We keep getting asked by our dealers for a mecanum wheel robot chassis for schools, university labs and serious hobbyists: something that drives forwards, sideways and round on the spot. Buyers add their own 12 V battery and controller, usually an Arduino Uno, so that board's hole pattern has to be there. Their motor drivers give 3 A per wheel at most. I'd plan on 2,000 a year. It goes out fully built, by parcel, and a teacher must be able to repair it with hand tools.

It should carry 10 kg set down around the middle of its top, run at 0.3 m/s on the level and get that load moving up a 10 degree ramp. It lives indoors on hard, dry floors, but those floors aren't flat. A mecanum robot goes off course as soon as one wheel lifts, so I want all four on the ground when one of them stands 20 mm higher or lower than the other three, loaded or empty. Give each wheel at least 1,000 encoder counts per turn. It has to fit a 340 x 260 mm storage tray, stay under 100 mm high and weigh less than 3 kg, because pupils carry it about.

Dealers want to sell it at around 250 euros, so it has to leave us for under 100 euros in parts and labour. We have an assembly shop with a small lathe, a mill, printers and a test bench. Around us are the usual subcontractors: moulders, foundries, sheet metal and press shops, turned-part and gear makers, spring winders, platers and painters, board assemblers, plus the normal catalogue suppliers.

The designer's answer:

**1. What the wheels have to do**

I allow 2.7 kg for the chassis, so 12.7 kg rolls on four wheels: 125 N, or 31 N a wheel. On the 10° ramp gravity takes 21.6 N. Accelerating at 1 m/s² takes 12.7 N, and I allow 6 N for rolling drag. With a 60 mm wheel that is 40 N × 0.03 m / 4 = 0.30 N m each. A speed of 0.3 m/s means 95 rpm.

**2. Keeping four wheels down**

A rigid frame lifts a wheel on the first bad floor. Four sprung wheels look natural, but the load varies too much. Empty, a wheel carries only 6.6 N. To keep it down over a 20 mm error, of which each spring sees a quarter, the rate must stay below 6.6 N / 5 mm = 1.3 N/mm. The payload then adds 24.5 N a wheel and sinks the robot 19 mm, more than its ground clearance.

So the rear axle is a pendulum. The rear of the lower deck is a separate swing plate that rocks about a lengthwise pin. It needs no springs, whatever the load. Two polyurethane buffers under the top deck stop the rear motor brackets at 8.2° each way. Over the 197.5 mm track that is 197.5 × sin 8.2° = 28 mm between the wheels. The rising wheel is then still about 2 mm below the top deck.

**3. The pin that carries the rear half**

The rear wheels push up with 62 N, 55 mm behind the mouth of the front block. That bends the pin with 3.4 N m. An 8 mm shoulder screw sees 3,410 / 50 = 68 MPa, which is easy for hardened steel.

- The anchor block on the lower deck holds the screw. Its lock nut draws the shoulder onto a 2 mm wall and clamps nothing else.
- The pivot block on the swing plate turns on two PTFE-lined flanged bushes. The shoulder's length leaves it 0.2 mm of end play, however hard the nut is tightened.

Both blocks are cut from one 6061 section, 30 mm wide and 18 mm high.

**4. Plates light enough to carry**

The three plates are 2.5 mm 6061 and weigh about 0.73 kg together. Steel of that thickness would add 1.4 kg and break the 3 kg limit. They are laser-cut and powder-coated, since 2,000 sets don't pay for blanking dies this large. With 10 kg at one point midway between the four middle posts, the top deck sees 98 N × 130 mm / 4 = 3.2 N m. Across the cable port 69 mm of width is left, which gives 44 MPa. Both decks carry the Uno pattern. The lower deck takes the board face up; under the top deck it hangs face down, which leaves the top free for the load.

A rim of 20 × 15 × 2 mm aluminium angle stands 15 mm above the top deck, with 173 mm between its sides. It covers the slots along the deck's edges. On a bare deck a heavy load could stand too far out: at mid-length the frame rests on only 98.75 / 2 = 49 mm to each side of the pin. Beyond that the load rolls it onto a buffer, and can slide off onto someone's foot. Inside the rim, a load at least 75 mm wide with its weight over the middle of its base stays within 173 / 2 − 75 / 2 = 49 mm on a level floor.

When the frame rolls, the gap over a rear wheel closes to 2 mm, enough to trap fingers. A guard of 1.5 mm aluminium covers it from outside, from ahead and from behind. To take off a rear wheel, a teacher undoes two screws and draws the guard out sideways. The 9 mm between a rear bracket and its buffer also closes, and can be reached from behind: it needs a cover, which isn't in the model yet.

**5. 90:1 inside a 37 mm gearbox**

A 12 V brushed motor of the 520 size runs at 10,000 rpm. One that draws 3 A stalled would only just keep to the buyer's limit at 12.0 V: a freshly charged battery drives more through it, and a sudden reversal nearly twice as much. So I take one that stalls at 1.2 A, with 10 Ω in its winding. Reversed at full speed on 14 V, it draws (14 + 13) V / 10 Ω = 2.7 A.

Three stages would need about 4.5:1 each. With 10-tooth pinions of module 0.5, the first wheel would reach 25 mm from the motor's axis, and the sleeve's inner radius is 17.8 mm. Four stages, three of 29/10 and one of 37/10, give 90.2:1, and the first wheel reaches 17.3 mm.

- Motor constant: (12 − 1) V / 1,047 rad/s = 10.5 mN m/A.
- Less the 0.1 A that the motor draws free, and with 66 % gear efficiency, 0.6 A gives 0.31 N m at the wheel and a stall gives 0.69 N m.
- Free speed is 110 rpm. It stays above 95 rpm up to about 0.09 N m, and rolling on the level takes 6 N × 0.03 m / 4 = 0.045 N m.
- A steady climb takes 0.21 N m and 0.43 A, which leaves 1.9 W in the winding. A minute of that warms the 80 g motor by about 3 K.

The output sits 7 mm below the motor's axis. With a central output the gearbox would reach down to 11.5 mm above the floor and cut through the lower deck, whose top is at 17 mm. Offset, it clears the deck by 1.5 mm.

A stall puts 0.69 / 0.00925 = 75 N on the last teeth and a sudden reversal over twice that, so the output gear is 4.5 mm wide, in hardened 42CrMo4.

**6. A wheel straight on the gearbox shaft**

An outboard bearing would need a second upright and use up width. Without one, the shaft takes the wheel's load and the side push of the 45° rollers, which equals the drive force: 10 N at 30 mm radius. The weakest section is the clip groove, 5 mm across and 28.5 mm from the wheel's middle: (31 × 28.5 + 10 × 30) / 12.3 = 96 MPa, before the groove's notch effect. A load at the rim nearly doubles the weight on one front wheel, so the fatigue strength there has to be worked out. The front bush carries about 94 N on 6 × 10 mm, or 1.6 MPa. A 2 mm steel bracket, the same at all four corners, takes 31 × 35 + 10 × 14 = 1.2 N m at its bend, or 46 MPa.

**7. Rollers between bent tabs**

Each wheel has eight rollers at 45°. Moulded wheel bodies would need slanted cores for every axle hole. Two stamped 5052 plates with bent tabs do the same job, and one plate form serves both faces of a wheel. Diagonal wheels share a hand, so the robot can also drive sideways and turn on the spot. The rollers have TPE treads over nylon cores, with brass bushes on 3 mm axles. Each comes out with two screws, so a teacher can change one.

**8. How the pieces are made**

- **Gearbox plates:** zinc die castings with draft. Bush seats and pin holes are reamed in one jig. A steel sleeve pressed on both spigots aligns the plates.
- **Cluster and output gears:** metal injection moulded, because 24,000 clusters a year, each a wheel and pinion in one, would be slow to cut.
- **Motor pinion:** hobbed brass.
- **Output shaft:** turned, hardened and ground. A turned, nickel-plated brass coupling with two set screws holds the wheel on it.
- **Brackets and wheel plates:** progressive dies, with bend radii no smaller than the sheet.
- **Rim and guards:** the rim is angle, cut to length and drilled. The guards are laser-cut and bent, one form for both sides. All are powder-coated.
- **Hubs and roller cores:** moulded nylon.
- **Roller axles:** cut from wire on a header, tapped and ground.
- **Bought:** motors, encoder magnets, bushes, dowels, standoffs, buffers, connectors and screws.

**9. Encoders and leads**

A magnet disc with 11 pole pairs sits on the motor's tail over two Hall latches: 11 × 4 × 90.2 = 3,970 counts a wheel turn. A disc on the wheel shaft would need far finer poles. Each motor has one six-wire lead with plugs rated 3 A, and a resettable fuse on its board that holds 0.5 A and trips at 1.0 A. The leads are tied to the two middle posts on the left, with slack at the rear for the pendulum.

**10. Assembly, parcel and service**

1. Build the rollers, wheels and gearmotors as units. Plug each lead in now, because the rear right socket ends up close to the pivot block.
2. Fit the two blocks, the brackets, gearmotors and wheels to the lower deck and the swing plate.
3. Join the two with the spacer, shoulder screw, washer and lock nut.
4. Stand six posts, tie the leads and screw on the top deck with its buffers, rim and guards.
5. Fit two more posts at the rear corners. They lock the pendulum for the parcel, and labels tell the buyer to remove them.

**11. Check against the brief**

| Target | Verdict |
|---|---|
| 340 × 260 mm tray, under 100 mm high | Met: 300 × 243 × 95 mm over the guards and the rim |
| Under 3 kg | Met as modelled: 2.7 kg, of which the rim and guards take 0.2 kg |
| 10 kg around the middle | To be tested as an assembly; the stresses worked above are low, but the shaft's groove and the lower deck at the pivot still have to be worked out |
| 0.3 m/s on the level | Met by calculation with 12 V at the motor, which keeps this speed up to 0.09 N m a wheel, against the 0.045 needed. Under 9.5 V + 0.17 A × 10 Ω = 11.2 V it is missed: do your customers' drivers lose more than 0.8 V? Then the gearing must change |
| 10° ramp | Strong enough by calculation: setting off takes 0.30 N m a wheel; the motor gives 0.31 at 0.6 A and 0.69 at stall. Grip isn't shown: 10 N ahead and 10 N sideways on 31 N take a friction of 0.46, more on the uphill wheels. A ramp test must settle that, and whether a warm fuse still holds 0.43 A; if not, tread or fuse must change |
| One wheel 20 mm off | Higher: met when empty, with 28 mm of travel; to be tested with 10 kg on board, as 2.5 mm of sag at the rear axle would use up the spare travel. Lower: the travel is the same, but it is met only where the floor falls away gradually, and missed at a sharp-edged hole, which grounds the bracket screws at about 8 mm. Clearing such a hole takes larger wheels and a higher frame, at a cost in height and wheel torque that has to be worked out, and the rim leaves only 5 mm of height for it: do your customers' floors have such holes? |
| 1,000 counts | Met: 3,970 |
| 12 V, Uno pattern | Met: 12 V motors, and the four holes in each deck |
| 3 A a wheel | Met by calculation: 1.2 A stalled at 12 V, and 2.7 A in a full reversal at 14 V. A blocked motor draws less as it warms, about 1.0 A after 50 K, and still less on a run-down battery, so whether and how soon the fuse cuts it off has to be tested |
| Built, sent by parcel, hand-tool repair | Locked by two posts; parcel drop to be tested. Rollers, wheels and gearmotors unscrew, but a motor comes only with its gearbox, which is pressed together: is that repair enough for you? If not, the gearbox must be changed to open with its screws alone |
| Under 100 euros | Not costed, and has to be before release; served by the springless pendulum, shared brackets and plates, cast and moulded gearbox parts, and untooled decks |

Weak spots I accept:

- The bracket screws hang 7 mm above the floor.
- The wheel tabs come within 0.9 mm of the 60 mm circle, so carpet will rub.
- The rollers are slightly too short for a perfectly smooth handover.
- With the transport posts out, the top deck overhangs its last posts by 114 mm, so heavy loads belong near the middle.

Two I don't accept untested. The thin lower deck will flex at the pivot under full load, and that sag needs measuring: if it reaches 2.5 mm, the deck must be stiffened. And a heavy load that is narrow or lopsided, or stands towards the rear or on a leaning frame, can still roll the frame onto a buffer. Whether the rim then keeps it on board has to be tested with a tall 10 kg load set down at its edge. A load wider than 173 mm or longer than 250 mm doesn't fit inside the rim. It stands on top, where nothing stops it sliding off, and that has to be tested too.

The model that follows has the 60 mm wheels; larger ones and the higher frame aren't in it, and wait for your answer. I won't release it before the gaps at the buffers are covered, and the sag, the ramp, the load at the edge, the load on top of the rim and the blocked motor have been tested.

design.py (build123d, millimetres) builds the pieces and their assembly, and ends with product, the parts list, where each made piece names the folder of its shop programs. Its other words: bodies: what moves as one, the first standing still; joins: how the copies of a body hold; joints: a tree, each at 0 in the pose drawn; stops: copies that meet at the end of a range; couples: gears, screws, belts and cables; rolls: how it runs on the floor; cables: drawn only; order: each copy with the way it comes from, and how far; show: about six seconds of the product at work; along: threaded on before the wire is fixed; beside: lies by the product; carries: the load of its use; yearly: how many are made in a year; spec: the ratings, loads, sizes and flows of such a product; drives: what moves each axis; tools: tool points with their payload; tolerances: datums, sizes and fits that matter, by piece. Part 1 of 2:

FILE: design.py
"""Mecanum wheel robot chassis with a pendulum rear axle. +y is forward, +x is to the right."""
import math

from build123d import *


# ---- Stance
wheel_d = 60
axle_z = wheel_d / 2
axle_y = 93
wheel_x = 98.75                      # middle plane of a wheel
deck_t = 2.5
lower_z = 14.5                       # underside of the lower deck
post_length = 60
floor_z = lower_z + deck_t           # what posts and pivot blocks stand on
upper_z = floor_z + post_length
top_z = upper_z + deck_t

# ---- Decks
deck_length, deck_width = 300, 213
side_length, nose_width, bow_r = 269, 82, 300
corner_r, cutout_r = 0.5, 1.5
m3_hole, m4_hole, spare_hole, slot_w = 3.4, 4.5, 3.2, 3
post_x, post_ys = 65, (-132, -35.5, 53.5, 132)
corner_holes, corner_y = (82, 97), 130
end_slot_y, end_slots = 141.5, ((-40.5, 22.5), (0, 32), (40.5, 22.5))
side_slot_x, side_slot_ys, side_slot_length = 97, (-29.5, 1, 31.5), 18
port_y, port_d = 31.5, 20
ray_from, ray_to = 20, 50
oblong, oblong_x, oblong_y = (26, 10), 64.5, 26.5
cross_oblong_offset = 28
uno_holes = ((-24.1, 0), (24.1, 1.3), (-8.9, -50.8), (19, -50.8))      # Arduino Uno R3 mounting pattern
uno_top_y, uno_lower_at = -4.5, (-21.5, 30.5)
top_spare = (64.5, -65.5)
lower_spares = ((30.5, 52), (23, 73), (23, 114))
motor_spare = (43, 86.5)
cutout_x, cutout_length = 61.5, 67                   # the edge clears the bend of a motor bracket
swing_gap = 3
notch_x, notch_y, tongue_y = 53, -40, -43.5

# ---- Posts and their labels
post_af, post_chamfer, post_thread, post_drill = 4.7, 0.3, 8, 10
label_h, label_t, label_z = 9, 0.15, 38
flag_length, curl_r, curl_angle = 33, 5.5, 170

# ---- Pendulum pivot: a shoulder screw is fast in the front block, and the rear block turns on it in two plain bushes
block_w, block_length, block_h, block_side_h, block_axis = 30, 25, 18, 15, 9      # the outline and hole pitch of an SC6 block
block_holes, block_ridge, block_thread, block_tap_drill = (20, 15), 12, 8, 3.3
pivot_d, pivot_length, pivot_fit = 8, 55, 0.03                            # ISO 7379 shoulder, ground f9
pivot_thread_d, pivot_thread, pivot_head_d, pivot_head_h = 6, 11, 13, 5.5  # ISO 7379
pivot_bush, pivot_flange = (pivot_d, 10, 9.5), (15, 1)                    # ISO 3547 flanged bush: bore, outside, length; flange
pivot_wall, pivot_hole, pivot_play = 2, 6.2, 0.2                          # the nut draws the shoulder onto this wall of the front block
spacer_d, spacer_bore = 12, 8.2
spacer_length = pivot_length - (block_length - pivot_wall) - block_length - 2 * pivot_flange[1] - pivot_play
washer_t = 1
pivot_z = floor_z + block_axis
front_block_y = -25.5
rear_block_y = front_block_y - block_length - spacer_length - pivot_play / 2 - pivot_flange[1]
buffer_d, buffer_tip_d, buffer_h, buffer_x = 20, 17, 11, 60               # stops of the pendulum, under the top deck

# ---- Rim of the top deck, cut from one aluminium angle, and guards over the rear wheels
rim_w, rim_h, rim_t = 20, 15, 2
rim_inset = deck_width / 2 - corner_holes[1]                              # from the outer edge of a rail to its screws
side_rim_length, end_rim_length, end_rim_y, end_rim_x = 268, 110, 145, 22.5
rim_holes = ((corner_holes[1], corner_y), (corner_holes[1], 2 * axle_y - corner_y), (end_rim_x, end_rim_y - rim_inset))      # ahead of and behind the wheels
guard_x, guard_z, guard_t, guard_r = 120, 45, 1.5, 1.5                    # inner face, lower edge, sheet, bend
guard_length, guard_flange, guard_lip, guard_lip_h = 92, 16.5, 21, 30.5   # flange and lips reach so far in from the deck's edge

# ---- Leads, tied to the two middle posts on the left
wire_d, wire_pitch, bundle = 1.3, 1.35, (4, 3)                            # twelve wires a post, in rows
tie_w, tie_t, tie_head, tie_z = 2.5, 1, (4.5, 3.5, 4), 38

# ---- Motor bracket
bracket_x, bracket_t, bracket_w, bracket_r = 63.5, 2, 40, 2
foot_length, foot_holes_x, foot_holes_y = 36.5, (32.5, 56.5), 16          # the foot lies under the deck
boss_hole, face_sink = 12.5, 6.3

# ---- Gearbox, with the face of a 37D gearmotor: six M3 on 31, boss 12, shaft 6 set off by 7
box_d, box_length, shaft_offset = 37, 22, 7
face_circle, boss_d, boss_h = 31, 12, 6.5
shaft_d, shaft_out, flat_length, flat_across = 6, 22, 12, 5.4
motor_z = axle_z + shaft_offset
base_t, base_rim, front_t, front_rim, sleeve_t = 3, 1, 3.5, 1.5, 0.7
sleeve_bore, sleeve_press = box_d - 2 * sleeve_t, 0.08                     # the sleeve is pressed on both spigots, up to the rims
spigot_d = sleeve_bore + sleeve_press
room = box_length - base_t - front_t
sleeve_length = box_length - base_rim - front_rim
pillar_circle, pillar_d, pillar_angles, pillar_thread, pillar_drill = 31, 3.8, (90, 210, 330), 7.5, 9.5
case_sink, motor_sink, lead_in = 4.4, 5.5, 0.3                            # countersinks for ISO 7046 M2 and M2.5
crescent_d, crescent_clear, crescent_depth = 24, 8, 1.2
spigot_band, hole_zone = 0.055, 0.04                                       # plus or minus on a cast spigot; position of the reamed holes to it
stud_d, pin_hole, pin_d, pin_length, pin_chamfer = 3.3, 1.99, 2.01, 20, 0.2      # ISO 8734 dowel 2 m6, pressed into a hole reamed under size
front_bush, rear_bush = (6, 9, 10), (3, 5, 4)                              # flanged sintered bushes: bore, outside, length
front_flange, rear_flange, flange_room = (12, 1.5), (7, 1), 0.4            # their flanges lie inside the box and take the wheel's thrust
bush_oversize = 0.03                                                       # they are sold r7 outside, for an H7 seat
running, shaft_play = 0.03, 0.2                                            # of the output shaft: in its bushes, and along them each way
clip_groove, clip_t = 5, 0.7                                               # DIN 6799
cast_draft, pocket_draft = 1.5, 5

# ---- Gear train, greased for life: 29/10 three times and 37/10 give 90.2 : 1
module, pinion_teeth, cluster_teeth, output_teeth = 0.5, 10, 29, 37
shift, backlash, root_round = 0.35, 0.08, 0.3                              # each gap ends in one arc, root_round deep at least
gear_w, pinion_w, gear_gap, end_play = 2, 5, 0.5, 0.3
output_w, output_hub_d, output_hub_h = 4.5, 9, 0.3
shoulder_d, land_d, land_length = 7.5, 6.02, 2.5                           # the output gear stops on a shoulder, and a ground land centres it
knurl_pitch, knurl_blank_d = 0.4, 5.88                                     # DIN 82: the crests rise to blank + pitch / 2, 0.08 over the gear's bore
cluster_bore, pin_seat = 2.12, 2.05
first_pin_angle, last_pin_angle = 170, 45
motor_pinion_w, motor_pinion_bore, motor_pinion_z = 3, 2.28, -0.4
stage_ratio, output_ratio = cluster_teeth / pinion_teeth, output_teeth / pinion_teeth
# Underside of each gear above the base. The third wheel takes the top of its pinion, which leaves the whole last pinion to the output gear.
levels = [gear_gap + k * (gear_w + gear_gap) for k in range(2)]
levels += [level + gear_w + gear_gap + pinion_w for level in levels]

# ---- Motor (520 size) and encoder
can_d, can_length, can_t, cap_length, cap_dish = 33, 19, 0.8, 3, 1.5            # the socket's tails reach into the dished back of the cap
motor_boss_d, motor_boss_h, motor_seat_d = 6.9, 2, 7
journal_d, rotor_shaft_d = 3, 2.3                                               # pinion and magnet disc stop on the steps between them
motor_screw_r, motor_screw_angles, motor_screw_sunk = 8.5, (137, 317), 0.5
lug_w, lug_length = 3.5, 2
board_d, board_t, board_hole, board_lift = 32, 1.6, 6.6, 1
terminal_r, terminal_hole = 12, 2.4
hall_r, disc_d, disc_t, disc_gap = 6, 14, 3, 2.1
disc_hub_d, disc_lip, disc_bore = 8, 0.5, 2.25                                  # the hub takes the press fit off the brittle magnet
ways, way_pitch, pin_row_x, way_hole, tail_length = 6, 2, 11.25, 0.8, 3.4       # TE HPI side-entry socket 440055-6
socket_back, socket_mouth, socket_w, socket_h = 9.8, 17.5, 14, 4.8
plug_w, plug_h, plug_in, plug_out, plug_grip = 12.8, 3.4, 4.8, 2, 0.04
ear_w, ear_length = 1, 1.5
header_pitch, header_length, header_key = 2.54, 14, 0.7
header_xs, header_ys = (-36, -53), (25, -7)
board_z = -box_length - can_length - cap_length - board_lift

# ---- Wheel
rollers, roller_angle, roller_circle_r = 8, 45, 24
wheel_w, plate_t, plate_bend_r = 30.5, 1.5, 1.5
plate_bore, hub_screw_circle, hub_screw_hole, tab_hole = 15.5, 23, 2.7, 2.1
tab_outer, tab_inner, tab_tip_r, arm_corner = 25.8, 18.7, 2.6, 4.8         # radial, radial, radius, tangential
relief_at, relief_r = (17.5, 5.3), 1.2
hub_d, hub_bore, hub_spigot_d, hub_spigot_h = 34, 13, 15.3, 1.2
hub_mouth_d, hub_mouth_depth = 13.6, 1.5
hub_length = wheel_w - 2 * plate_t
hub_wall, hub_spoke, hub_web, mould_draft = 2.1, 6, 2.2, 0.7
roller_axle_d, roller_axle_length, roller_thread, roller_drill = 2.96, 29.5, 4.5, 6
axle_lead = (0.15, 0.3)                                                    # radial, along: it leads the axle in between the tabs
tread_length, tread_end_r = 28.2, 1.1
core_end_d, core_mid_d, core_bore, core_seat = 5.7, 7.4, 3.3, 3.92
bush_bore, bush_d, bush_length, bush_flange_d, bush_flange_t = 3, 4, 3.6, 5.2, 0.4
flange_d, flange_t, collar_d, collar_length = 29, 4, 15, 8.3
pilot_d, pilot_length, set_screw_z, set_screw_angles = 12.8, 4.5, 7.8, (0, -90)

# ---- Hex key, ISO 2936, for the set screws and hub screws
key_af, key_long, key_short, key_r = 2, 51, 17, 3

# Each drive: name, side, y of its axle, hand of its wheel (1 is right-handed), angle of the wheel as drawn
corners = [("front right", 1, axle_y, -1, 16), ("front left", -1, axle_y, 1, 277),
           ("rear left", -1, -axle_y, -1, 24), ("rear right", 1, -axle_y, 1, 308)]

BOTTOM = (Align.CENTER, Align.CENTER, Align.MIN)
TOP = (Align.CENTER, Align.CENTER, Align.MAX)
FLIP = Rot(X=180)


def at_angle(r, angle):
    return Vector(r * math.cos(math.radians(angle)), r * math.sin(math.radians(angle)))


def bearing_of(a, b):
    """Angle of the direction from a to b."""
    return math.degrees(math.atan2(b.Y - a.Y, b.X - a.X))


def both_sides(*points):
    return [(side * x, y) for x, y in points for side in (1, -1)]


def turned(*profile):
    """A body of revolution about z, from the (radius, z) corners of its section."""
    with BuildPart() as part:
        with BuildSketch(Plane.XZ):
            with BuildLine():
                Polyline(*profile, close=True)
            make_face()
        revolve(axis=Axis.Z)
    return part.part


def tapped_hole(d, pitch, thread, drilled):
    """A blind tapped hole that goes down from z = 0 and ends in the drill's point."""
    core = (d - pitch) / 2
    return turned((0, 0), (d / 2, 0), (d / 2, -thread), (core, -thread), (core, -drilled), (0, -drilled - 0.6 * core))


# ======================================================================== decks and posts

def deck_outline():
    x, y = deck_width / 2, side_length / 2
    with BuildSketch() as outline:
        with BuildLine():
            Line((0, deck_length / 2), (nose_width / 2, deck_length / 2))
            RadiusArc((nose_width / 2, deck_length / 2), (x, y), bow_r)
            Line((x, y), (x, 0))
            mirror(about=Plane.XZ)
            mirror(about=Plane.YZ)
        make_face()
        fillet(outline.vertices().filter_by(lambda v: abs(v.X) > x - 1 and abs(v.Y) > 1), corner_r)
    return outline.sketch


def end_openings(end):
    """Slots and holes along the front (1) or rear (-1) end of a deck."""
    with BuildSketch() as openings:
        for x, length in end_slots:
            with Locations((x, end * end_slot_y)):
                SlotOverall(length, slot_w)
        with Locations(both_sides(*[(x, end * corner_y) for x in corner_holes])):
            Circle(spare_hole / 2)
        with Locations(both_sides((post_x, end * post_ys[-1]))):
            Circle(m3_hole / 2)
    return openings.sketch


def middle_openings():
    """Cable ports, side slots and post holes that both decks have."""
    with BuildSketch() as openings:
        with Locations((0, port_y)):
            Circle(port_d / 2)
        with Locations(both_sides((oblong_x, oblong_y))):
            SlotOverall(*oblong, rotation=90)
        with Locations(both_sides(*[(side_slot_x, y) for y in side_slot_ys])):
            SlotOverall(side_slot_length, slot_w, rotation=90)
        with Locations(both_sides(*[(post_x, y) for y in post_ys[1:3]])):
            Circle(m3_hole / 2)
    return openings.sketch


def foot_points(y):
    return [(x, y + way * foot_holes_y) for x in foot_holes_x for way in (1, -1)]


def block_points(y):
    return both_sides(*[(block_holes[0] / 2, y + way * block_holes[1] / 2) for way in (1, -1)])


def axle_openings(end, block_y):
    """Holes for two motor brackets and one pivot block."""
    with BuildSketch() as openings:
        with Locations(both_sides(*foot_points(end * axle_y))):
            Circle(m3_hole / 2)
        with Locations(both_sides((motor_spare[0], end * motor_spare[1]))):
            Circle(spare_hole / 2)
        with Locations(block_points(block_y)):
            Circle(m4_hole / 2)
    return openings.sketch


def make_top_deck():
    with BuildPart() as deck:
        with BuildSketch():
            add(deck_outline())
            add([end_openings(1), end_openings(-1), middle_openings()], mode=Mode.SUBTRACT)
            with Locations((0, port_y)), PolarLocations((ray_from + ray_to) / 2, 4, 45):
                SlotCenterToCenter(ray_to - ray_from, slot_w, mode=Mode.SUBTRACT)
            with Locations([(x, uno_top_y + y) for x, y in uno_holes] + both_sides(top_spare, *[(x, end * y) for x, y in rim_holes[1:] for end in (1, -1)])):
                Circle(spare_hole / 2, mode=Mode.SUBTRACT)
        extrude(amount=deck_t)
    return deck.part


def rim_rail(length, *holes):
    """An angle that runs along y on the top deck, with its outer edge at x = 0 and its upright on the inside."""
    with BuildPart() as rail:
        with BuildSketch(Plane.XZ):
            Polygon((-rim_w, 0), (0, 0), (0, rim_t), (rim_t - rim_w, rim_t), (rim_t - rim_w, rim_h), (-rim_w, rim_h), align=None)
        extrude(amount=length / 2, both=True)
        with Locations([(-rim_inset, end * y) for y in holes for end in (1, -1)]):
            Hole(m3_hole / 2)
    return rail.part


def make_side_rail():
    return rim_rail(side_rim_length, rim_holes[0][1], rim_holes[1][1])


def make_end_rail():
    return rim_rail(end_rim_length, end_rim_x)


def make_wheel_guard():
    """Its flange lies on a side rail at z = 0, and x = 0 is the deck's edge. Two lips close it ahead of and behind the wheel."""
    face, low, half = guard_x - deck_width / 2, guard_z - top_z - rim_t, guard_length / 2
    outside, straight = face + guard_t, half - guard_t - guard_r - 1
    with BuildPart() as guard:
        with BuildSketch(Plane.XZ) as section:
            Polygon((-guard_flange, 0), (face, 0), (face, low), (outside, low), (outside, guard_t), (-guard_flange, guard_t), align=None)
            fillet(section.vertices().sort_by_distance((face, 0))[0], guard_r)
            fillet(section.vertices().sort_by_distance((outside, guard_t))[0], guard_r + guard_t)
        extrude(amount=straight, both=True)
        with BuildSketch(Plane.XY.offset(low)) as lips:
            Polygon((-guard_lip, -half), (outside, -half), (outside, half), (-guard_lip, half), (-guard_lip, half - guard_t),
                    (face, half - guard_t), (face, guard_t - half), (-guard_lip, guard_t - half), align=None)
            fillet(lips.vertices().filter_by(lambda v: abs(v.X - face) < 0.1), guard_r)
            fillet(lips.vertices().filter_by(lambda v: v.X > outside - 0.1), guard_r + guard_t)
        extrude(amount=guard_lip_h)
        with Locations([(-rim_inset, end * (corner_y - axle_y)) for end in (1, -1)]):
            Hole(m3_hole / 2)
    return guard.part


def make_lower_deck():
    wing_y, ear_y = axle_y - cutout_length / 2, axle_y + cutout_length / 2
    with BuildPart() as deck:
        with BuildSketch() as plan:
            add(deck_outline())
            with Locations(both_sides((cutout_x + deck_width / 2, axle_y))):
                Rectangle(deck_width, cutout_length, mode=Mode.SUBTRACT)
            with Locations((0, swing_gap - wing_y)):
                Rectangle(2 * deck_width, deck_length, align=(Align.CENTER, Align.MAX), mode=Mode.SUBTRACT)
            with Locations((0, notch_y)):
                Rectangle(2 * notch_x, deck_length, align=(Align.CENTER, Align.MAX), mode=Mode.SUBTRACT)
            fillet(plan.vertices().filter_by(lambda v: round(v.Y, 1) in (ear_y, wing_y, notch_y, swing_gap - wing_y)), cutout_r)
            add([end_openings(1), middle_openings(), axle_openings(1, front_block_y)], mode=Mode.SUBTRACT)
            with Locations((0, port_y - cross_oblong_offset), (0, port_y + cross_oblong_offset)):
                SlotOverall(*oblong, mode=Mode.SUBTRACT)
            with Locations([(uno_lower_at[0] - y, uno_lower_at[1] - x) for x, y in uno_holes] + both_sides(*lower_spares)):
                Circle(spare_hole / 2, mode=Mode.SUBTRACT)
        extrude(amount=deck_t)
    return deck.part


def make_swing_plate():
    shoulder_y, ear_y = -axle_y + cutout_length / 2, -axle_y - cutout_length / 2
    with BuildPart() as plate:
        with BuildSketch() as plan:
            add(deck_outline())
            with Locations((0, ear_y)):
                Rectangle(2 * deck_width, deck_length, align=(Align.CENTER, Align.MIN), mode=Mode.SUBTRACT)
                Rectangle(2 * cutout_x, shoulder_y - ear_y, align=(Align.CENTER, Align.MIN))
                Rectangle(2 * (notch_x - swing_gap), tongue_y - ear_y, align=(Align.CENTER, Align.MIN))
            fillet(plan.vertices().filter_by(lambda v: v.Y > ear_y - 0.1), cutout_r)
            add([end_openings(-1), axle_openings(-1, rear_block_y)], mode=Mode.SUBTRACT)
        extrude(amount=deck_t)
    return plate.part


def make_standoff():
    corner = post_af / math.sqrt(3)
    with BuildPart() as post:
        with BuildSketch():
            RegularPolygon(post_af / 2, 6, major_radius=False)
        extrude(amount=post_length)
        add(turned((0, 0), (corner - post_chamfer, 0), (corner + 1, post_chamfer + 1), (corner + 1, post_length - post_chamfer - 1),
                   (corner - post_chamfer, post_length), (0, post_length)), mode=Mode.INTERSECT)
        with Locations(Pos(Z=post_length), FLIP):
            add(tapped_hole(3, 0.5, post_thread, post_drill), mode=Mode.SUBTRACT)
    return post.part


def label(curled):
    """A paper band round a post, with its two ends stuck together as a flag."""
    y = -post_af / 2 - label_t / 2
    with BuildPart() as band:
        with BuildSketch():
            RegularPolygon(post_af / 2 + label_t, 6, major_radius=False)
            with BuildLine():
                if curled:
                    JernArc((0, y), (1, 0), curl_r, curl_angle)
                else:
                    Line((0, y), (flag_length, y))
            trace(line_width=2 * label_t)
            RegularPolygon(post_af / 2, 6, major_radius=False, mode=Mode.SUBTRACT)
        extrude(amount=label_h)
    return band.part


def make_flag_label():
    return label(curled=False)


def make_curled_label():
    return label(curled=True)


def make_cable_tie():
    """Drawn tight round a post and the wires that lie against its +y flat."""
    corner, back = post_af / math.sqrt(3), post_af / 2 + bundle[1] * wire_pitch
    loop = [(corner / 2, -post_af / 2), (corner, 0), (corner, back), (-corner, back), (-corner, 0), (-corner / 2, -post_af / 2)]
    with BuildPart() as tie:
        with BuildSketch():
            Polygon(*loop, align=None)
            offset(amount=tie_t)
            Polygon(*loop, align=None, mode=Mode.SUBTRACT)
        extrude(amount=tie_w / 2, both=True)
        with Locations((-corner, back / 2)):
            Box(*tie_head, align=(Align.MAX, Align.CENTER, Align.CENTER))
    return tie.part


# ======================================================================== pendulum pivot

def block_section():
    """(x, z) corners of the right half of the extrusion that both blocks are cut from."""
    w, ridge = block_w / 2, block_ridge / 2
    return [(w, 0), (w, 5.3), (w - 0.6, 5.9), (w, 6.5), (w, block_side_h - 0.5), (w - 0.5, block_side_h), (ridge + 1, block_side_h), (ridge - 1, block_h)]


def bored_block(*bore):
    """A block with its four tapped holes, and a bore of this (radius, y) outline."""
    with BuildPart() as block:
        with BuildSketch(Plane.XZ):
            with BuildLine():
                Polyline((0, 0), *block_section(), (0, block_h))
                mirror(about=Plane.YZ)
            make_face()
        extrude(amount=block_length / 2, both=True)
        with Locations(Pos(Z=block_axis) * Rot(X=-90)):
            add(turned((0, bore[0][1]), *bore, (0, bore[-1][1])), mode=Mode.SUBTRACT)
        with Locations(block_points(0)):
            Cylinder(4 / 2, block_thread, align=BOTTOM, mode=Mode.SUBTRACT)
            Cylinder(block_tap_drill / 2, block_h, align=BOTTOM, mode=Mode.SUBTRACT)
    return block.part


def make_pivot_block():
    r, end = pivot_bush[1] / 2, block_length / 2
    return bored_block((r + lead_in, -end), (r, lead_in - end), (r, end - lead_in), (r + lead_in, end))


def make_anchor_block():
    r, end = pivot_d / 2, block_length / 2
    return bored_block((r + lead_in, -end), (r, lead_in - end), (r, end - pivot_wall), (pivot_hole / 2, end - pivot_wall), (pivot_hole / 2, end))


def ring(bore, outside, length, edge=0.0):
    with BuildPart() as part:
        with BuildSketch():
            Circle(outside / 2)
            Circle(bore / 2, mode=Mode.SUBTRACT)
        extrude(amount=length)
        if edge:
            chamfer(part.edges().filter_by(GeomType.CIRCLE).group_by(SortBy.RADIUS)[-1], edge)
    return part.part


def flanged_bush(size, flange):
    """The underside of its flange stands on z = 0, and its body points down."""
    bore, r, rim, top, bottom = size[0] / 2, (size[1] + bush_oversize) / 2, flange[0] / 2, flange[1], flange[1] - size[2]
    return turned((bore + lead_in, top), (rim, top), (rim, 0), (r, 0), (r, bottom + lead_in), (r - lead_in, bottom), (bore, bottom), (bore, top - lead_in))


def make_pivot_screw():
    """ISO 7379; z = 0 is the underside of its head."""
    r, thread, head, tip = (pivot_d - pivot_fit) / 2, pivot_thread_d / 2, pivot_head_d / 2, -pivot_length - pivot_thread
    with BuildPart() as screw:
        add(turned((0, pivot_head_h), (head - 0.5, pivot_head_h), (head, pivot_head_h - 0.5), (head, 0), (r, 0), (r, -pivot_length),
                   (thread, -pivot_length), (thread, tip + 0.5), (thread - 0.5, tip), (0, tip)))
        with Locations(Pos(Z=pivot_head_h)):
            add(hex_socket(4, 3.3), mode=Mode.SUBTRACT)
    return screw.part


def make_pendulum_buffer():
    """It hangs down from z = 0."""
    return turned((0, 0), (buffer_d / 2, 0), (buffer_tip_d / 2, -buffer_h), (0, -buffer_h))


def make_pivot_spacer():
    return ring(spacer_bore, spacer_d, spacer_length, 0.3)


# ======================================================================== bracket and gearbox; z runs out along the shaft, y up

output_at = Vector(0, -shaft_offset)
stage_distance = module * (pinion_teeth + cluster_teeth) / 2
first_pin = at_angle(stage_distance, first_pin_angle)
last_pin = output_at + at_angle(module * (pinion_teeth + output_teeth) / 2, last_pin_angle)
middle_pin = first_pin + at_angle(stage_distance, bearing_of(first_pin, last_pin) + math.degrees(math.acos((last_pin - first_pin).length / 2 / stage_distance)))
gear_pins = [first_pin, middle_pin, last_pin]
pillars = [at_angle(pillar_circle / 2, a) for a in pillar_angles]
face_holes = [at_angle(face_circle / 2, 60 * k) for k in range(6)]
motor_screws = [at_angle(motor_screw_r, a) for a in motor_screw_angles]
foot_drop = motor_z - lower_z                                             # from the motor's axis to the foot's upper face
base_studs = [level - end_play / 2 for level in levels[:3]]              # heights of the bosses that locate the cluster gears
front_studs = [room - level - gear_w - pinion_w - end_play / 2 for level in levels[:3]]
foot_holes = [(way * foot_holes_y, x - bracket_x) for x in foot_holes_x for way in (1, -1)]


def make_motor_bracket():
    with BuildPart() as bracket:
        with BuildSketch(Plane.YZ) as section:
            Polygon((bracket_w / 2, 0), (-foot_drop, 0), (-foot_drop, -foot_length), (-foot_drop - bracket_t, -foot_length),
                    (-foot_drop - bracket_t, bracket_t), (bracket_w / 2, bracket_t), align=None)
            fillet(section.vertices().sort_by_distance((-foot_drop, 0))[0], bracket_r)
            fillet(section.vertices().sort_by_distance((-foot_drop - bracket_t, bracket_t))[0], bracket_r + bracket_t)
        extrude(amount=bracket_w / 2, both=True)
        with BuildSketch():
            Rectangle(bracket_w + 2, bracket_w, align=(Align.CENTER, Align.MIN))
            Circle(bracket_w / 2, mode=Mode.SUBTRACT)
            with Locations(output_at):
                Circle(boss_hole / 2)
        extrude(amount=bracket_t, mode=Mode.SUBTRACT)
        fillet(bracket.edges().filter_by(Axis.Y).group_by(Axis.Z)[0], bracket_t)
        with Locations(Pos(Z=bracket_t)), Locations(face_holes):
            CounterSinkHole(m3_hole / 2, face_sink / 2, bracket_t, counter_sink_angle=90)
        with BuildSketch(Plane.XZ.offset(foot_drop)):
            with Locations(foot_holes):
                Circle(m3_hole / 2)
        extrude(amount=bracket_t, mode=Mode.SUBTRACT)
    return bracket.part


def drafted(d, height, draft=cast_draft):
    """A round boss that stands on z = 0 and is d across at its top."""
    return turned((0, 0), (d / 2 + height * math.tan(math.radians(draft)), 0), (d / 2, height), (0, height))


def base_casting():
    lean = math.tan(math.radians(cast_draft))
    with BuildPart() as casting:
        add(turned((0, 0), (box_d / 2, 0), (box_d / 2 - base_rim * lean, base_rim), (spigot_d / 2, base_rim), (spigot_d / 2, base_t), (0, base_t)))
        with Locations(Pos(Z=base_t)):
            with Locations(pillars):
                add(drafted(pillar_d, room, 0.8))
            for pin, height in zip(gear_pins, base_studs):
                with Locations(pin):
                    add(drafted(stud_d, height))
    return casting.part


def make_gearbox_base():
    with BuildPart() as base:
        add(base_casting())
        for mouth, seat in ((FLIP, motor_seat_d), (Pos(output_at) * Pos(Z=base_t), rear_bush[1])):
            with Locations(mouth):
                CounterSinkHole(seat / 2, seat / 2 + lead_in, base_t, counter_sink_angle=90)
        with Locations(gear_pins):
            Hole(pin_hole / 2)
        with Locations(Pos(Z=base_t)), Locations(motor_screws):
            CounterSinkHole(2.7 / 2, motor_sink / 2 + motor_screw_sunk, base_t, counter_sink_angle=90)
        with Locations(Pos(Z=base_t + room)), Locations(pillars):
            add(tapped_hole(2, 0.4, pillar_thread, pillar_drill), mode=Mode.SUBTRACT)
    return base.part


def front_casting():
    lean = math.tan(math.radians(cast_draft))
    with BuildPart() as casting:
        add(turned((0, 0), (box_d / 2 - front_rim * lean, 0), (box_d / 2, -front_rim), (spigot_d / 2, -front_rim), (spigot_d / 2, -front_t), (0, -front_t)))
        with Locations(Pos(output_at) * Pos(Z=-front_t)):
            add(drafted(front_flange[0] + flange_room, front_flange[1], pocket_draft), mode=Mode.SUBTRACT)
        for depth in (0, crescent_depth):
            inset = depth * math.tan(math.radians(pocket_draft))
            with BuildSketch(Plane.XY.offset(-depth)) as crescent:
                Circle(crescent_d / 2 - inset)
                with Locations(output_at):
                    Circle(crescent_clear + inset, mode=Mode.SUBTRACT)
                fillet(crescent.vertices().filter_by(lambda v: v.Y < -shaft_offset - 0.1), 1 - inset)
        loft(ruled=True, mode=Mode.SUBTRACT)
        with Locations(output_at):
            add(turned((0, 0), (boss_d / 2, 0), (boss_d / 2 - (boss_h - 0.6) * lean, boss_h - 0.6), (boss_d / 2 - 0.6, boss_h), (0, boss_h)))
        fillet(casting.edges(Select.LAST).filter_by(GeomType.CIRCLE).group_by(Axis.Z)[0].filter_by(lambda e: abs(e.radius - boss_d / 2) < 0.01), 0.3)
        for pin, height in zip(gear_pins, front_studs):
            with Locations(Pos(pin.X, pin.Y, -front_t) * FLIP):
                add(drafted(stud_d, height))
    return casting.part


def make_gearbox_front():
    with BuildPart() as front:
        add(front_casting())
        with Locations(Pos(output_at) * Pos(Z=front_flange[1] - front_t) * FLIP):
            CounterSinkHole(front_bush[1] / 2, front_bush[1] / 2 + lead_in, boss_h + front_t, counter_sink_angle=90)
        with Locations(gear_pins):
            Hole(pin_seat / 2)
        with Locations(face_holes):
            Hole(3 / 2)
        with Locations(pillars):
            CounterSinkHole(2.2 / 2, case_sink / 2, front_t, counter_sink_angle=90)
    return front.part


def make_gearbox_sleeve():
    r = sleeve_bore / 2
    return turned((r + lead_in, 0), (box_d / 2, 0), (box_d / 2, sleeve_length), (r + lead_in, sleeve_length), (r, sleeve_length - lead_in), (r, lead_in))


def gear_outline(teeth, profile_shift, thinning=0.0):
    """Involute teeth of 20 degrees with fully rounded roots, the first one along +x."""
    pressure, pitch_r = math.radians(20), module * teeth / 2
    base_r, tip_r, root_r = pitch_r * math.cos(pressure), pitch_r + module * (1 + profile_shift), pitch_r - module * (1.25 - profile_shift)
    involute = lambda a: math.tan(a) - a
    thickness = module * (math.pi / 2 + 2 * profile_shift * math.tan(pressure)) - thinning
    half = lambda r: math.degrees(thickness / 2 / pitch_r + involute(pressure) - involute(math.acos(min(base_r / r, 1))))
    start = max(base_r + 0.01, root_r + root_round)
    radii = (start, (start + tip_r) / 2, tip_r)
    with BuildSketch() as outline:
        with BuildLine():
            for a in (360 * k / teeth for k in range(teeth)):
                for way in (1, -1):
                    ThreePointArc(*[at_angle(r, a + way * half(r)) for r in radii])
                RadiusArc(at_angle(tip_r, a + half(tip_r)), at_angle(tip_r, a - half(tip_r)), tip_r)
                ThreePointArc(at_angle(start, a + half(start)), at_angle(root_r, a + 180 / teeth), at_angle(start, a + 360 / teeth - half(start)))
        make_face()
    return outline.sketch


def make_cluster_gear():
    with BuildPart() as gear:
        extrude(gear_outline(cluster_teeth, -shift, backlash), amount=gear_w)
        extrude(gear_outline(pinion_teeth, shift), amount=gear_w + pinion_w)
        Hole(cluster_bore / 2)
    return gear.part


def make_output_gear():
    with BuildPart() as gear:
        extrude(gear_outline(output_teeth, -shift, backlash), amount=output_w)
        with Locations(Pos(Z=output_w)):
            add(drafted(output_hub_d, output_hub_h, 12))
        with Locations(FLIP):
            CounterSinkHole(shaft_d / 2, shaft_d / 2 + lead_in, counter_sink_angle=90)
    return gear.part


def make_motor_pinion():
    with BuildPart() as pinion:
        extrude(gear_outline(pinion_teeth, shift), amount=motor_pinion_w)
        Hole(motor_pinion_bore / 2)
    return pinion.part


shaft_tail = -box_length + 0.3                                            # along the output shaft, z = 0 at the gearbox face
shaft_heel = -box_length + base_t + rear_flange[1] + shaft_play
shaft_swell = -box_length + base_t + levels[1] + 1
gear_seat = -box_length + base_t + levels[3]
knurl_from, knurl_to = gear_seat + land_length, gear_seat + output_w
clip_z = boss_h + shaft_play


def shaft_profile():
    """(radius, z) along the output shaft, from its rear journal to its nose. The knurl is drawn as its blank."""
    small, r, shoulder, land, blank = (rear_bush[0] - running) / 2, (shaft_d - running) / 2, shoulder_d / 2, land_d / 2, knurl_blank_d / 2
    return [(small - 0.3, shaft_tail), (small, shaft_tail + 0.3), (small, shaft_heel), (r - 0.3, shaft_heel), (r, shaft_heel + 0.3),
            (r, shaft_swell), (shoulder, shaft_swell + shoulder - r), (shoulder, gear_seat),
            (land, gear_seat), (land, knurl_from - 0.2), (blank, knurl_from), (blank, knurl_to), (r, knurl_to + 0.2),
            (r, clip_z), (clip_groove / 2, clip_z), (clip_groove / 2, clip_z + clip_t + 0.05), (r, clip_z + clip_t + 0.05),
            (r, shaft_out - 0.4), (r - 0.4, shaft_out)]


def make_output_shaft():
    profile = shaft_profile()
    with BuildPart() as shaft:
        add(turned((0, profile[0][1]), *profile, (0, shaft_out)))
        with Locations((flat_across - shaft_d / 2, 0, shaft_out)):
            Box(shaft_d, shaft_d, flat_length, align=(Align.MIN, Align.CENTER, Align.MAX), mode=Mode.SUBTRACT)
    return shaft.part


def make_gear_pin():
    with BuildPart() as pin:
        Cylinder(pin_d / 2, pin_length, align=BOTTOM)
        chamfer(pin.edges().filter_by(GeomType.CIRCLE), pin_chamfer)
    return pin.part


def make_e_clip():
    with BuildPart() as clip:
        with BuildSketch():
            Circle(11 / 2)
            Circle(clip_groove / 2, mode=Mode.SUBTRACT)
            Polygon((0, -2.05), (2.2, -2.05), (6, -3.4), (6, 3.4), (2.2, 2.05), (0, 2.05), align=None, mode=Mode.SUBTRACT)
            with PolarLocations(clip_groove / 2, 2, 115, 260):
                Circle(1.3, mode=Mode.SUBTRACT)
        extrude(amount=clip_t)
    return clip.part


# ======================================================================== motor and encoder; z = 0 at the motor's face

def cap_lugs():
    with BuildSketch(Plane.XY.offset(-can_length)) as lugs:
        Circle(can_d / 2)
        Circle(can_d / 2 - can_t - 1, mode=Mode.SUBTRACT)
        Rectangle(2 * can_d, lug_w, mode=Mode.INTERSECT)
    return lugs.sketch


def make_motor_can():
    r, bore = can_d / 2, journal_d / 2 + 0.02
    with BuildPart() as can:
        add(turned((bore, motor_boss_h), (motor_boss_d / 2 - 0.3, motor_boss_h), (motor_boss_d / 2, motor_boss_h - 0.3), (motor_boss_d / 2, 0),
                   (r, 0), (r, -can_length), (r - can_t, -can_length), (r - can_t, -can_t), (bore, -can_t)))
        fillet(can.edges().filter_by(GeomType.CIRCLE).group_by(SortBy.RADIUS)[-1].sort_by(Axis.Z)[-1], 1)
        extrude(cap_lugs(), amount=lug_length, mode=Mode.SUBTRACT)
        with Locations(motor_screws):
            Cylinder(2.2, 2.5, align=TOP)
            Hole(2.5 / 2)
    return can.part


def make_motor_magnet():
    with BuildPart() as magnet:
        with BuildSketch(Plane.XZ):
            with Locations((can_d / 2 - can_t, -3)):
                Rectangle(4.3, 13, align=(Align.MAX, Align.MAX))
        revolve(axis=Axis.Z, revolution_arc=130)
    return magnet.part


def make_motor_cap():
    r, bore, back = can_d / 2, journal_d / 2 + 0.02, -can_length - cap_length
    with BuildPart() as cap:
        add(turned((r, -can_length), (r, back + 0.5), (r - 0.5, back), (r - 2, back), (r - 2, back + cap_dish), (4.5, back + cap_dish),
                   (4.5, back - board_lift), (board_hole / 2 - 0.1, back - board_lift), (board_hole / 2 - 0.1, back - board_lift - board_t),
                   (bore, back - board_lift - board_t), (bore, -can_length)))
        extrude(cap_lugs(), amount=lug_length)
        with PolarLocations(terminal_r, 2, 90):
            Box(0.5, 2, 4 * can_length, mode=Mode.SUBTRACT)
    return cap.part


def make_motor_terminal():
    """A solder tab, and the brush arm that it carries inside the cap."""
    arm = 2.2
    with BuildPart() as terminal:
        with Locations((terminal_r, 0, arm - can_length)):
            Box(0.5, 2, arm + cap_length + board_lift + board_t + 1, align=TOP)
            Box(terminal_r - 3.05, 2, arm, align=(Align.MAX, Align.CENTER, Align.MAX))
    return terminal.part


def make_motor_rotor():
    pinion_seat, disc_seat = base_t + motor_pinion_z, board_z + box_length - board_t - disc_gap
    nose, tail, end, journal = pinion_seat + motor_pinion_w, disc_seat - disc_t - 0.5, rotor_shaft_d / 2, journal_d / 2
    with BuildPart() as rotor:
        with BuildSketch(Plane.XY.offset(-4)):
            Circle(11)
            with PolarLocations(8, 5):
                Rectangle(8, 1.6, mode=Mode.SUBTRACT)
        extrude(amount=-11)
        add(turned((0, nose), (end, nose), (end, pinion_seat), (journal, pinion_seat), (journal, -can_t - 0.1), (2.5, -can_t - 0.1), (2.5, -3.3),
                   (8, -3.3), (8, -16.5), (3, -16.5), (3, 0.1 - can_length), (journal, 0.1 - can_length), (journal, disc_seat), (end, disc_seat),
                   (end, tail), (0, tail)))
    return rotor.part


way_ys = [(k - (ways - 1) / 2) * way_pitch for k in range(ways)]


def make_encoder_board():
    with BuildPart() as board:
        with BuildSketch():
            Circle(board_d / 2)
            Circle(board_hole / 2, mode=Mode.SUBTRACT)
            with PolarLocations(terminal_r, 2, 90):
                Circle(terminal_hole / 2, mode=Mode.SUBTRACT)
            with Locations([(pin_row_x, y) for y in way_ys]):
                Circle(way_hole / 2, mode=Mode.SUBTRACT)
        extrude(amount=board_t)
    return board.part


def make_magnet_hub():
    """It comes moulded into the magnet ring, with a lip at each face."""
    bore, r = disc_bore / 2, disc_hub_d / 2
    return turned((bore, 0), (r + disc_lip, 0), (r, disc_lip), (r, disc_t - disc_lip), (r + disc_lip, disc_t), (bore, disc_t))


def make_encoder_magnet():
    with BuildPart() as magnet:
        add(ring(disc_hub_d, disc_d, disc_t, 0.3))
        chamfer(magnet.edges().filter_by(GeomType.CIRCLE).group_by(SortBy.RADIUS)[0], disc_lip)
    return magnet.part


def make_lead_socket():
    """HPI 2.0 mm side-entry socket; it stands on z = 0 and opens toward +x."""
    with BuildPart() as socket:
        with Locations((socket_mouth, 0)):
            Box(socket_mouth - socket_back, socket_w, socket_h, align=(Align.MAX, Align.CENTER, Align.MIN))
        with Locations((socket_mouth, 0, socket_h / 2)):
            Box(plug_in, plug_w, plug_h, align=(Align.MAX, Align.CENTER, Align.CENTER), mode=Mode.SUBTRACT)
        with Locations((socket_mouth, 0, socket_h)):
            Box(3.5, socket_w - 5, socket_h / 2, align=(Align.MAX, Align.CENTER, Align.MAX), mode=Mode.SUBTRACT)      # keyway
        with Locations([(pin_row_x, y) for y in way_ys]):
            Cylinder(0.3, tail_length, align=TOP)
    return socket.part


def make_lead_plug():
    """HPI 2.0 mm plug; its shoulder lies at x = 0."""
    with BuildPart() as plug:
        Box(plug_in, plug_w + plug_grip, plug_h, align=(Align.MAX, Align.CENTER, Align.CENTER))
        Box(plug_out, socket_w + 0.4, plug_h + 0.8, align=(Align.MIN, Align.CENTER, Align.CENTER))
        with Locations([(plug_out, side * (socket_w + 0.4 - ear_w) / 2) for side in (1, -1)]):
            Box(ear_length, ear_w, plug_h + 0.8, align=(Align.MIN, Align.CENTER, Align.CENTER))      # finger grips
        with Locations((0, 0, plug_h / 2)):
            Box(3.3, socket_w - 5.4, 0.4, align=(Align.MAX, Align.CENTER, Align.MIN))      # key
        with Locations([(plug_out, y) for y in way_ys]):
            Box(6, 1.5, 2.2, mode=Mode.SUBTRACT)
    return plug.part


header_ways = [(k - (ways - 1) / 2) * header_pitch for k in range(ways)]


def make_lead_header():
    """The keyed six-way socket housing at the controller's end of a lead; the wires enter at x = 0."""
    with BuildPart() as header:
        Box(header_length, ways * header_pitch, header_pitch, align=(Align.MAX, Align.CENTER, Align.MIN))
        with Locations([(-header_length, y, header_pitch) for y in (header_ways[0], header_ways[-1])]):
            Box(header_length, 0.8, header_key, align=(Align.MIN, Align.CENTER, Align.MIN))
        with Locations([(0, y, header_pitch / 2) for y in header_ways]):
            Box(8, 1.8, 1.8, mode=Mode.SUBTRACT)
        with Locations([(-header_length, y, header_pitch / 2) for y in header_ways]):
            Box(12, 0.9, 0.9, mode=Mode.SUBTRACT)
    return header.part


# ======================================================================== wheel; z is its axis, z = 0 its middle plane

slant = math.radians(roller_angle)
bend_start = (roller_axle_length / 2 - hub_length / 2 * math.cos(slant)) / math.sin(slant) - plate_bend_r * math.tan(slant / 2)
tab_reach = (hub_length / 2 - roller_axle_length / 2 * math.cos(slant)) / math.sin(slant) - plate_bend_r * math.tan(slant / 2)
tab_heel = 1.2                       # the straight part of a tab after its bend
hub_screws = [at_angle(hub_screw_circle / 2, 120 * k) for k in range(3)]


def touching_point(point, centre, r, way):
    """Where a straight edge from a point runs onto a circle, on its right (1) or left (-1)."""
    point, centre = Vector(point), Vector(centre)
    return centre + at_angle(r, bearing_of(centre, point) + way * math.degrees(math.acos(r / (point - centre).length)))


def plate_web(hand):
    """The flat middle of a wheel plate, up to the start of its eight bends."""
    pitch, relief = 360 / rollers, Vector(relief_at)
    next_corner = Vector(tab_outer, arm_corner).rotate(Axis.Z, pitch)
    relief_end = touching_point(next_corner, relief, relief_r, 1)
    with BuildSketch() as web:
        with BuildLine():
            for k in range(rollers):
                at = lambda *p: Vector(*p).rotate(Axis.Z, k * pitch)
                Polyline(at(tab_outer, arm_corner), at(tab_outer, bend_start), at(tab_inner, bend_start), at(tab_inner, relief.Y))
                ThreePointArc(at(tab_inner, relief.Y), at(relief.X, relief.Y - relief_r), at(relief_end))
                Line(at(relief_end), at(next_corner))
        make_face()
        if hand < 0:
            mirror(about=Plane.XZ, mode=Mode.REPLACE)
        Circle(plate_bore / 2, mode=Mode.SUBTRACT)
        with Locations(hub_screws):
            Circle(hub_screw_hole / 2, mode=Mode.SUBTRACT)
    return web.sketch


def plate_tab():
    """One tab, from the end of its bend at y = 0 to the eye that carries a roller."""
    eye = Vector(roller_circle_r, tab_reach)
    outer, inner = touching_point((tab_outer, 0), eye, tab_tip_r, 1), touching_point((tab_inner, tab_heel), eye, tab_tip_r, -1)
    with BuildSketch() as tab:
        with BuildLine():
            Polyline(inner, (tab_inner, tab_heel), (tab_inner, 0), (tab_outer, 0), outer)
            ThreePointArc(outer, eye + (0, tab_tip_r), inner)
        make_face()
        with Locations(eye):
            Circle(tab_hole / 2, mode=Mode.SUBTRACT)
    return tab.sketch


def bent_tab(hand):
    hinge = Axis((0, bend_start, hub_length / 2 - plate_bend_r), (-1, 0, 0))
    root = Plane.XY.offset(hub_length / 2).shift_origin((0, bend_start, hub_length / 2))
    with BuildPart() as tab:
        with BuildSketch(Plane.XZ.offset(-bend_start)):
            with Locations((tab_inner, hub_length / 2)):
                Rectangle(tab_outer - tab_inner, plate_t, align=(Align.MIN, Align.MIN))
        revolve(axis=hinge, revolution_arc=roller_angle)
        extrude((root * plate_tab()).rotate(hinge, roller_angle), amount=plate_t, dir=(0, math.sin(slant), math.cos(slant)))
        if hand < 0:
            mirror(about=Plane.XZ, mode=Mode.REPLACE)
    return tab.part


def wheel_plate(hand):
    with BuildPart() as plate:
        extrude(Pos(Z=hub_length / 2) * plate_web(hand), amount=plate_t, dir=(0, 0, 1))
        with PolarLocations(0, rollers):
            add(bent_tab(hand))
    return plate.part


def make_right_wheel_plate():
    return wheel_plate(1)


def make_left_wheel_plate():
    return wheel_plate(-1)


def make_wheel_hub():
    half, lean = hub_length / 2, math.tan(math.radians(mould_draft))
    nose = half + hub_spigot_h
    step = nose - hub_mouth_depth
    with BuildPart() as hub:
        add(turned((hub_bore / 2 - step * lean, 0), (hub_d / 2, 0), (hub_d / 2 - half * lean, half), (hub_spigot_d / 2, half),
                   (hub_spigot_d / 2 - 0.1, nose), (hub_mouth_d / 2, nose),
                   (hub_mouth_d / 2 - hub_mouth_depth * lean, step + lead_in), (hub_bore / 2, step)))
        with BuildSketch(Plane.XY.offset(half)) as pockets:      # cored out
            Circle(hub_d / 2 - hub_wall)
            Circle(hub_bore / 2 + hub_wall, mode=Mode.SUBTRACT)
            with PolarLocations(hub_screw_circle / 2, len(hub_screws)):
                Rectangle(hub_d / 3, hub_spoke, mode=Mode.SUBTRACT)
            fillet(pockets.vertices(), 1)
        extrude(amount=hub_web / 2 - half, taper=mould_draft, mode=Mode.SUBTRACT)
        fillet(hub.edges(Select.LAST).group_by(Axis.Z)[0], 0.6)
        with Locations(hub_screws):
            Cone(hub_screw_hole / 2, hub_screw_hole / 2 + half * lean, half, align=BOTTOM, mode=Mode.SUBTRACT)
        mirror(about=Plane.XY)
    return hub.part


def coupling_profile():
    """(radius, z) along the outside of the coupling, from its collar to its pilot; z = 0 at the wheel plate."""
    collar, flange, pilot, back = collar_d / 2, flange_d / 2, pilot_d / 2, -flange_t - collar_length
    return [(collar - 0.5, back), (collar, back + 0.5), (collar, -flange_t), (flange - 0.4, -flange_t), (flange, -flange_t + 0.4),
            (flange, -0.4), (flange - 0.4, 0), (pilot, 0), (pilot, pilot_length - 0.5), (pilot - 0.5, pilot_length)]


def make_coupling():
    profile = coupling_profile()
    back = profile[0][1]
    with BuildPart() as coupling:
        add(turned((shaft_d / 2, back + 0.3), (shaft_d / 2 + 0.3, back), *profile, (shaft_d / 2, pilot_length)))
        with Locations(hub_screws):
            Hole(2.5 / 2)
        for angle in set_screw_angles:
            with Locations(Pos(Z=-set_screw_z) * Rot(Z=angle) * Rot(Y=90)):
                Cylinder(4 / 2, collar_d, align=BOTTOM, mode=Mode.SUBTRACT)
    return coupling.part


def tread_point(turn):
    """(radius, z) of the roller's outline that touches the floor when the wheel has turned so far from the roller's middle."""
    a, r = math.radians(turn), wheel_d / 2
    along, across = r * math.sin(a), roller_circle_r * math.tan(a) / math.tan(slant)
    z = along * math.sin(slant) + across * math.cos(slant)
    return math.hypot(r * math.cos(a) - roller_circle_r, along * math.cos(slant) - across * math.sin(slant)), z


def core_envelope():
    half = tread_length / 2
    return turned((0, -half), (core_end_d / 2, -half), (core_mid_d / 2, 0), (core_end_d / 2, half), (0, half))


def make_roller_core():
    half, seat = tread_length / 2, tread_length / 2 - bush_length - 0.3
    with BuildPart() as core:
        add(turned((core_bore / 2, 0), (core_mid_d / 2, 0), (core_end_d / 2, half), (core_seat / 2, half), (core_seat / 2, seat),
                   (core_bore / 2 + seat * math.tan(math.radians(mould_draft)), seat)))
        mirror(about=Plane.XY)
    return core.part


def tread_envelope():
    (mid_r, _), (end_r, end_z) = tread_point(0), tread_point(180 / rollers)
    with BuildPart() as tread:
        with BuildSketch(Plane.XZ) as section:
            with BuildLine():
                ThreePointArc((end_r, -end_z), (mid_r, 0), (end_r, end_z))
                Polyline((end_r, end_z), (0, end_z), (0, -end_z), (end_r, -end_z))
            make_face()
            Rectangle(wheel_d, tread_length, mode=Mode.INTERSECT)
            fillet(section.vertices().filter_by(lambda v: v.X > 1), tread_end_r)
        revolve(axis=Axis.Z)
    return tread.part


def make_roller_tread():
    with BuildPart() as tread:
        add(tread_envelope())
        add(core_envelope(), mode=Mode.SUBTRACT)
    return tread.part


def make_roller_bush():
    """Its flange stands on z = 0."""
    # The knurl that bites into the core is drawn as a plain diameter
    bore, r, flange = bush_bore / 2, bush_d / 2, bush_flange_d / 2
    return turned((bore, bush_flange_t), (flange, bush_flange_t), (flange, 0), (r, 0), (r, 0.2 - bush_length), (r - 0.2, -bush_length), (bore, -bush_length))


def make_roller_axle():
    with BuildPart() as axle:
        r, end = roller_axle_d / 2, roller_axle_length / 2
        add(turned((0, -end), (r - axle_lead[0], -end), (r, axle_lead[1] - end), (r, end - axle_lead[1]), (r - axle_lead[0], end), (0, end)))
        with Locations(Pos(Z=end), Pos(Z=-end) * FLIP):
            add(tapped_hole(2, 0.4, roller_thread, roller_drill), mode=Mode.SUBTRACT)
    return axle.part


# ======================================================================== fasteners

def cross_recess(span, depth):
    """It goes down from z = 0."""
    with BuildPart() as recess:
        with BuildSketch(Plane.XZ, Plane.YZ):
            Polygon((-span / 2, 0), (-span / 8, -depth), (span / 8, -depth), (span / 2, 0), align=None)
        extrude(amount=span / 9, both=True)
    return recess.part


def hex_socket(af, depth):
    with BuildPart() as socket:
        with BuildSketch():
            RegularPolygon(af / 2, 6, major_radius=False)
        extrude(amount=-depth)
    return socket.part


def pan_screw(d, length, head_d, head_h):
    r, head = d / 2, head_d / 2
    with BuildPart() as screw:
        with BuildSketch(Plane.XZ):
            with BuildLine():
                Polyline((0.57 * head, head_h), (0, head_h), (0, -length), (0.76 * r, -length), (r, 0.24 * r - length), (r, 0), (head, 0), (head, 0.4 * head_h))
                RadiusArc((0.57 * head, head_h), (head, 0.4 * head_h), 0.75 * head_h)
            make_face()
        revolve(axis=Axis.Z)
        with Locations(Pos(Z=head_h)):
            add(cross_recess(0.6 * head_d, 0.7 * head_h), mode=Mode.SUBTRACT)
    return screw.part


def countersunk_screw(d, length, head_d, sink_d):
    """ISO 7046; z = 0 is the top of its head."""
    r, head, rim = d / 2, head_d / 2, (sink_d - head_d) / 2
    with BuildPart() as screw:
        add(turned((0, 0), (head, 0), (head, -rim), (r, r - head - rim), (r, 0.2 * r - length), (0.8 * r, -length), (0, -length)))
        add(cross_recess(0.55 * head_d, 0.5 * d), mode=Mode.SUBTRACT)
    return screw.part


def cap_screw(d, length, head_d, af):
    r, head = d / 2, head_d / 2
    with BuildPart() as screw:
        add(turned((0, d), (0.9 * head, d), (head, 0.9 * d), (head, 0), (r, 0), (r, 0.2 * r - length), (0.8 * r, -length), (0, -length)))
        with Locations(Pos(Z=d)):
            add(hex_socket(af, 0.55 * d), mode=Mode.SUBTRACT)
    return screw.part


def make_set_screw():
    with BuildPart() as screw:
        add(turned((0, 0), (2, 0), (2, -3.5), (1.5, -4), (0, -4)))
        add(hex_socket(key_af, 1.6), mode=Mode.SUBTRACT)
    return screw.part


def nut(d, af, height, collar=0.0):
    corner = af / math.sqrt(3)
    with BuildPart() as part:
        with BuildSketch():
            RegularPolygon(af / 2, 6, major_radius=False)
        extrude(amount=height)
        add(turned((0, 0), (af / 2, 0), (corner + 0.1, 0.13 * height), (corner + 0.1, 0.87 * height), (af / 2, height), (0, height)), mode=Mode.INTERSECT)
        if collar:
            with Locations(Pos(Z=height)):
                Cone(0.47 * af, 0.4 * af, collar, align=BOTTOM)
        Hole(d / 2)
    return part.part


def make_hex_key():
    with BuildPart() as key:
        with BuildLine():
            FilletPolyline((0, key_long, key_af / 2), (0, 0, key_af / 2), (-key_short, 0, key_af / 2), radius=key_r)
        with BuildSketch(Plane.XZ.offset(-key_long)):
            with Locations((0, key_af / 2)):
                RegularPolygon(key_af / 2, 6, major_radius=False)
        sweep()
    return key.part

# ======================================================================== places

drives = [Plane((side * bracket_x, y, motor_z), x_dir=(0, side, 0), z_dir=(side, 0, 0)).location for _, side, y, _, _ in corners]
shafts = [drive * Pos(output_at) * Rot(Z=corner[4]) for drive, corner in zip(drives, corners)]
wheels = [shaft * Pos(Z=wheel_x - bracket_x) for shaft in shafts]
couplings = [wheel * Pos(Z=-wheel_w / 2) for wheel in wheels]
motors = [drive * Pos(Z=-box_length) for drive in drives]
insides = [motor * Pos(Z=base_t) for motor in motors]
boards = [drive * Pos(Z=board_z) * FLIP for drive in drives]
discs = [board * Pos(Z=board_t + disc_gap) for board in boards]
plugs = [board * Pos(socket_mouth, 0, board_t + socket_h / 2) for board in boards]
# The far plugs lie on the lower deck and point at its middle, until the buyer puts them on the driver board.
headers = [Pos(header_xs[side < 0], header_ys[y < 0], floor_z) * Rot(Z=math.copysign(90, y)) for _, side, y, _, _ in corners]
ties = [Pos(-post_x, post_ys[2], tie_z) * Rot(X=180), Pos(-post_x, post_ys[1], tie_z)]
roller_places = [wheel * Rot(Z=360 * k / rollers) * Pos(X=roller_circle_r) * Rot(X=-roller_angle * corner[3])
                 for wheel, corner in zip(wheels, corners) for k in range(rollers)]
roller_ends = [place * end for place in roller_places for end in (Location(), FLIP)]
set_screws = [coupling * Pos(Z=-set_screw_z) * Rot(Z=angle) * Rot(Y=90) * Pos(Z=4 + seat) for coupling in couplings
              for angle, seat in zip(set_screw_angles, (flat_across - shaft_d / 2, (shaft_d - running) / 2))]
posts = both_sides(*[(post_x, y) for y in reversed(post_ys)])            # the last two lock the pendulum for transport
feet = [(side * x, foot_y) for _, side, y, _, _ in corners for x, foot_y in foot_points(y)]
side_rails = [Pos(side * deck_width / 2, 0, top_z) * Rot(Z=90 - 90 * side) for side in (1, -1)]
end_rails = [Pos(0, end * end_rim_y, top_z) * Rot(Z=90 * end) for end in (1, -1)]
guards = [Pos(side * deck_width / 2, -axle_y, top_z + rim_t) * Rot(Z=90 - 90 * side) for side in (1, -1)]
rim_points = both_sides(*[(x, end * y) for x, y in rim_holes for end in (1, -1)])
# The rear screws of the side rails hold the guards too
rim_seats = [(x, y, top_z + rim_t + (guard_t if y < 0 and abs(x) > end_rim_x + 1 else 0)) for x, y in rim_points]
block_ys = (front_block_y, rear_block_y)
along_pivot = lambda y: Pos(0, y, pivot_z) * Rot(X=-90)
nut_seat_y = front_block_y + block_length / 2
pivot_head_y = nut_seat_y - pivot_wall - pivot_length
crown = Vector(bracket_x + bracket_t, motor_z + bracket_w / 2 - pivot_z)      # the edge of a rear bracket that meets a buffer, from the pivot
swing_range = round(math.degrees(math.asin((upper_z - buffer_h - pivot_z) / crown.length)) - bearing_of(Vector(), crown), 2)


def meshing_angle(at, teeth, mate_at, mate_teeth, mate_angle):
    """The angle at which a gear's teeth stand in the gaps of its mate."""
    toward = bearing_of(mate_at, at)
    return toward + 180 - (180 - (toward - mate_angle) * mate_teeth) / teeth


cluster_angles = [meshing_angle(first_pin, cluster_teeth, Vector(), pinion_teeth, 0)]
for driver, driven in zip(gear_pins, gear_pins[1:]):
    cluster_angles.append(meshing_angle(driven, cluster_teeth, driver, pinion_teeth, cluster_angles[-1]))
output_angle = meshing_angle(output_at, output_teeth, last_pin, pinion_teeth, cluster_angles[-1])
clusters = [inside * Pos(pin.X, pin.Y, level) * Rot(Z=angle) for inside in insides for pin, level, angle in zip(gear_pins, levels, cluster_angles)]


def placed(piece, places):
    return [place * piece for place in places]


def each(places, *offsets):
    return [place * offset for place in places for offset in offsets]


if __name__ == "__main__":
    deck_screw = pan_screw(3, 8, 5.6, 2.4)
    assembly = Compound(children=[
        Pos(Z=upper_z) * make_top_deck(),  # Top deck-1
        Pos(Z=lower_z) * make_lower_deck(),  # Lower deck-1
        Pos(Z=lower_z) * make_swing_plate(),  # Swing plate-1
        *placed(make_standoff(), [Pos(x, y, floor_z) for x, y in posts]),  # Standoff
        *placed(deck_screw, [Pos(x, y, top_z) for x, y in posts]),  # Top screw
        *placed(deck_screw, [Pos(x, y, lower_z) * FLIP for x, y in posts]),  # Bottom screw
        Pos(*posts[-2], label_z) * make_curled_label(),  # Curled label-1
        Pos(*posts[-1], label_z) * make_flag_label(),  # Flag label-1
        Pos(0, front_block_y, floor_z) * make_anchor_block(),  # Anchor block-1
        Pos(0, rear_block_y, floor_z) * make_pivot_block(),  # Pivot block-1
        *placed(flanged_bush(pivot_bush, pivot_flange), [along_pivot(rear_block_y) * end * Pos(Z=block_length / 2) for end in (Location(), FLIP)]),  # Pivot bushing
        *placed(pan_screw(4, 8, 8, 3.1), [Pos(*at, lower_z) * FLIP for y in block_ys for at in block_points(y)]),  # Block screw
        along_pivot(pivot_head_y) * FLIP * make_pivot_screw(),  # Pivot screw-1
        along_pivot(nut_seat_y - block_length - spacer_length) * make_pivot_spacer(),  # Pivot spacer-1
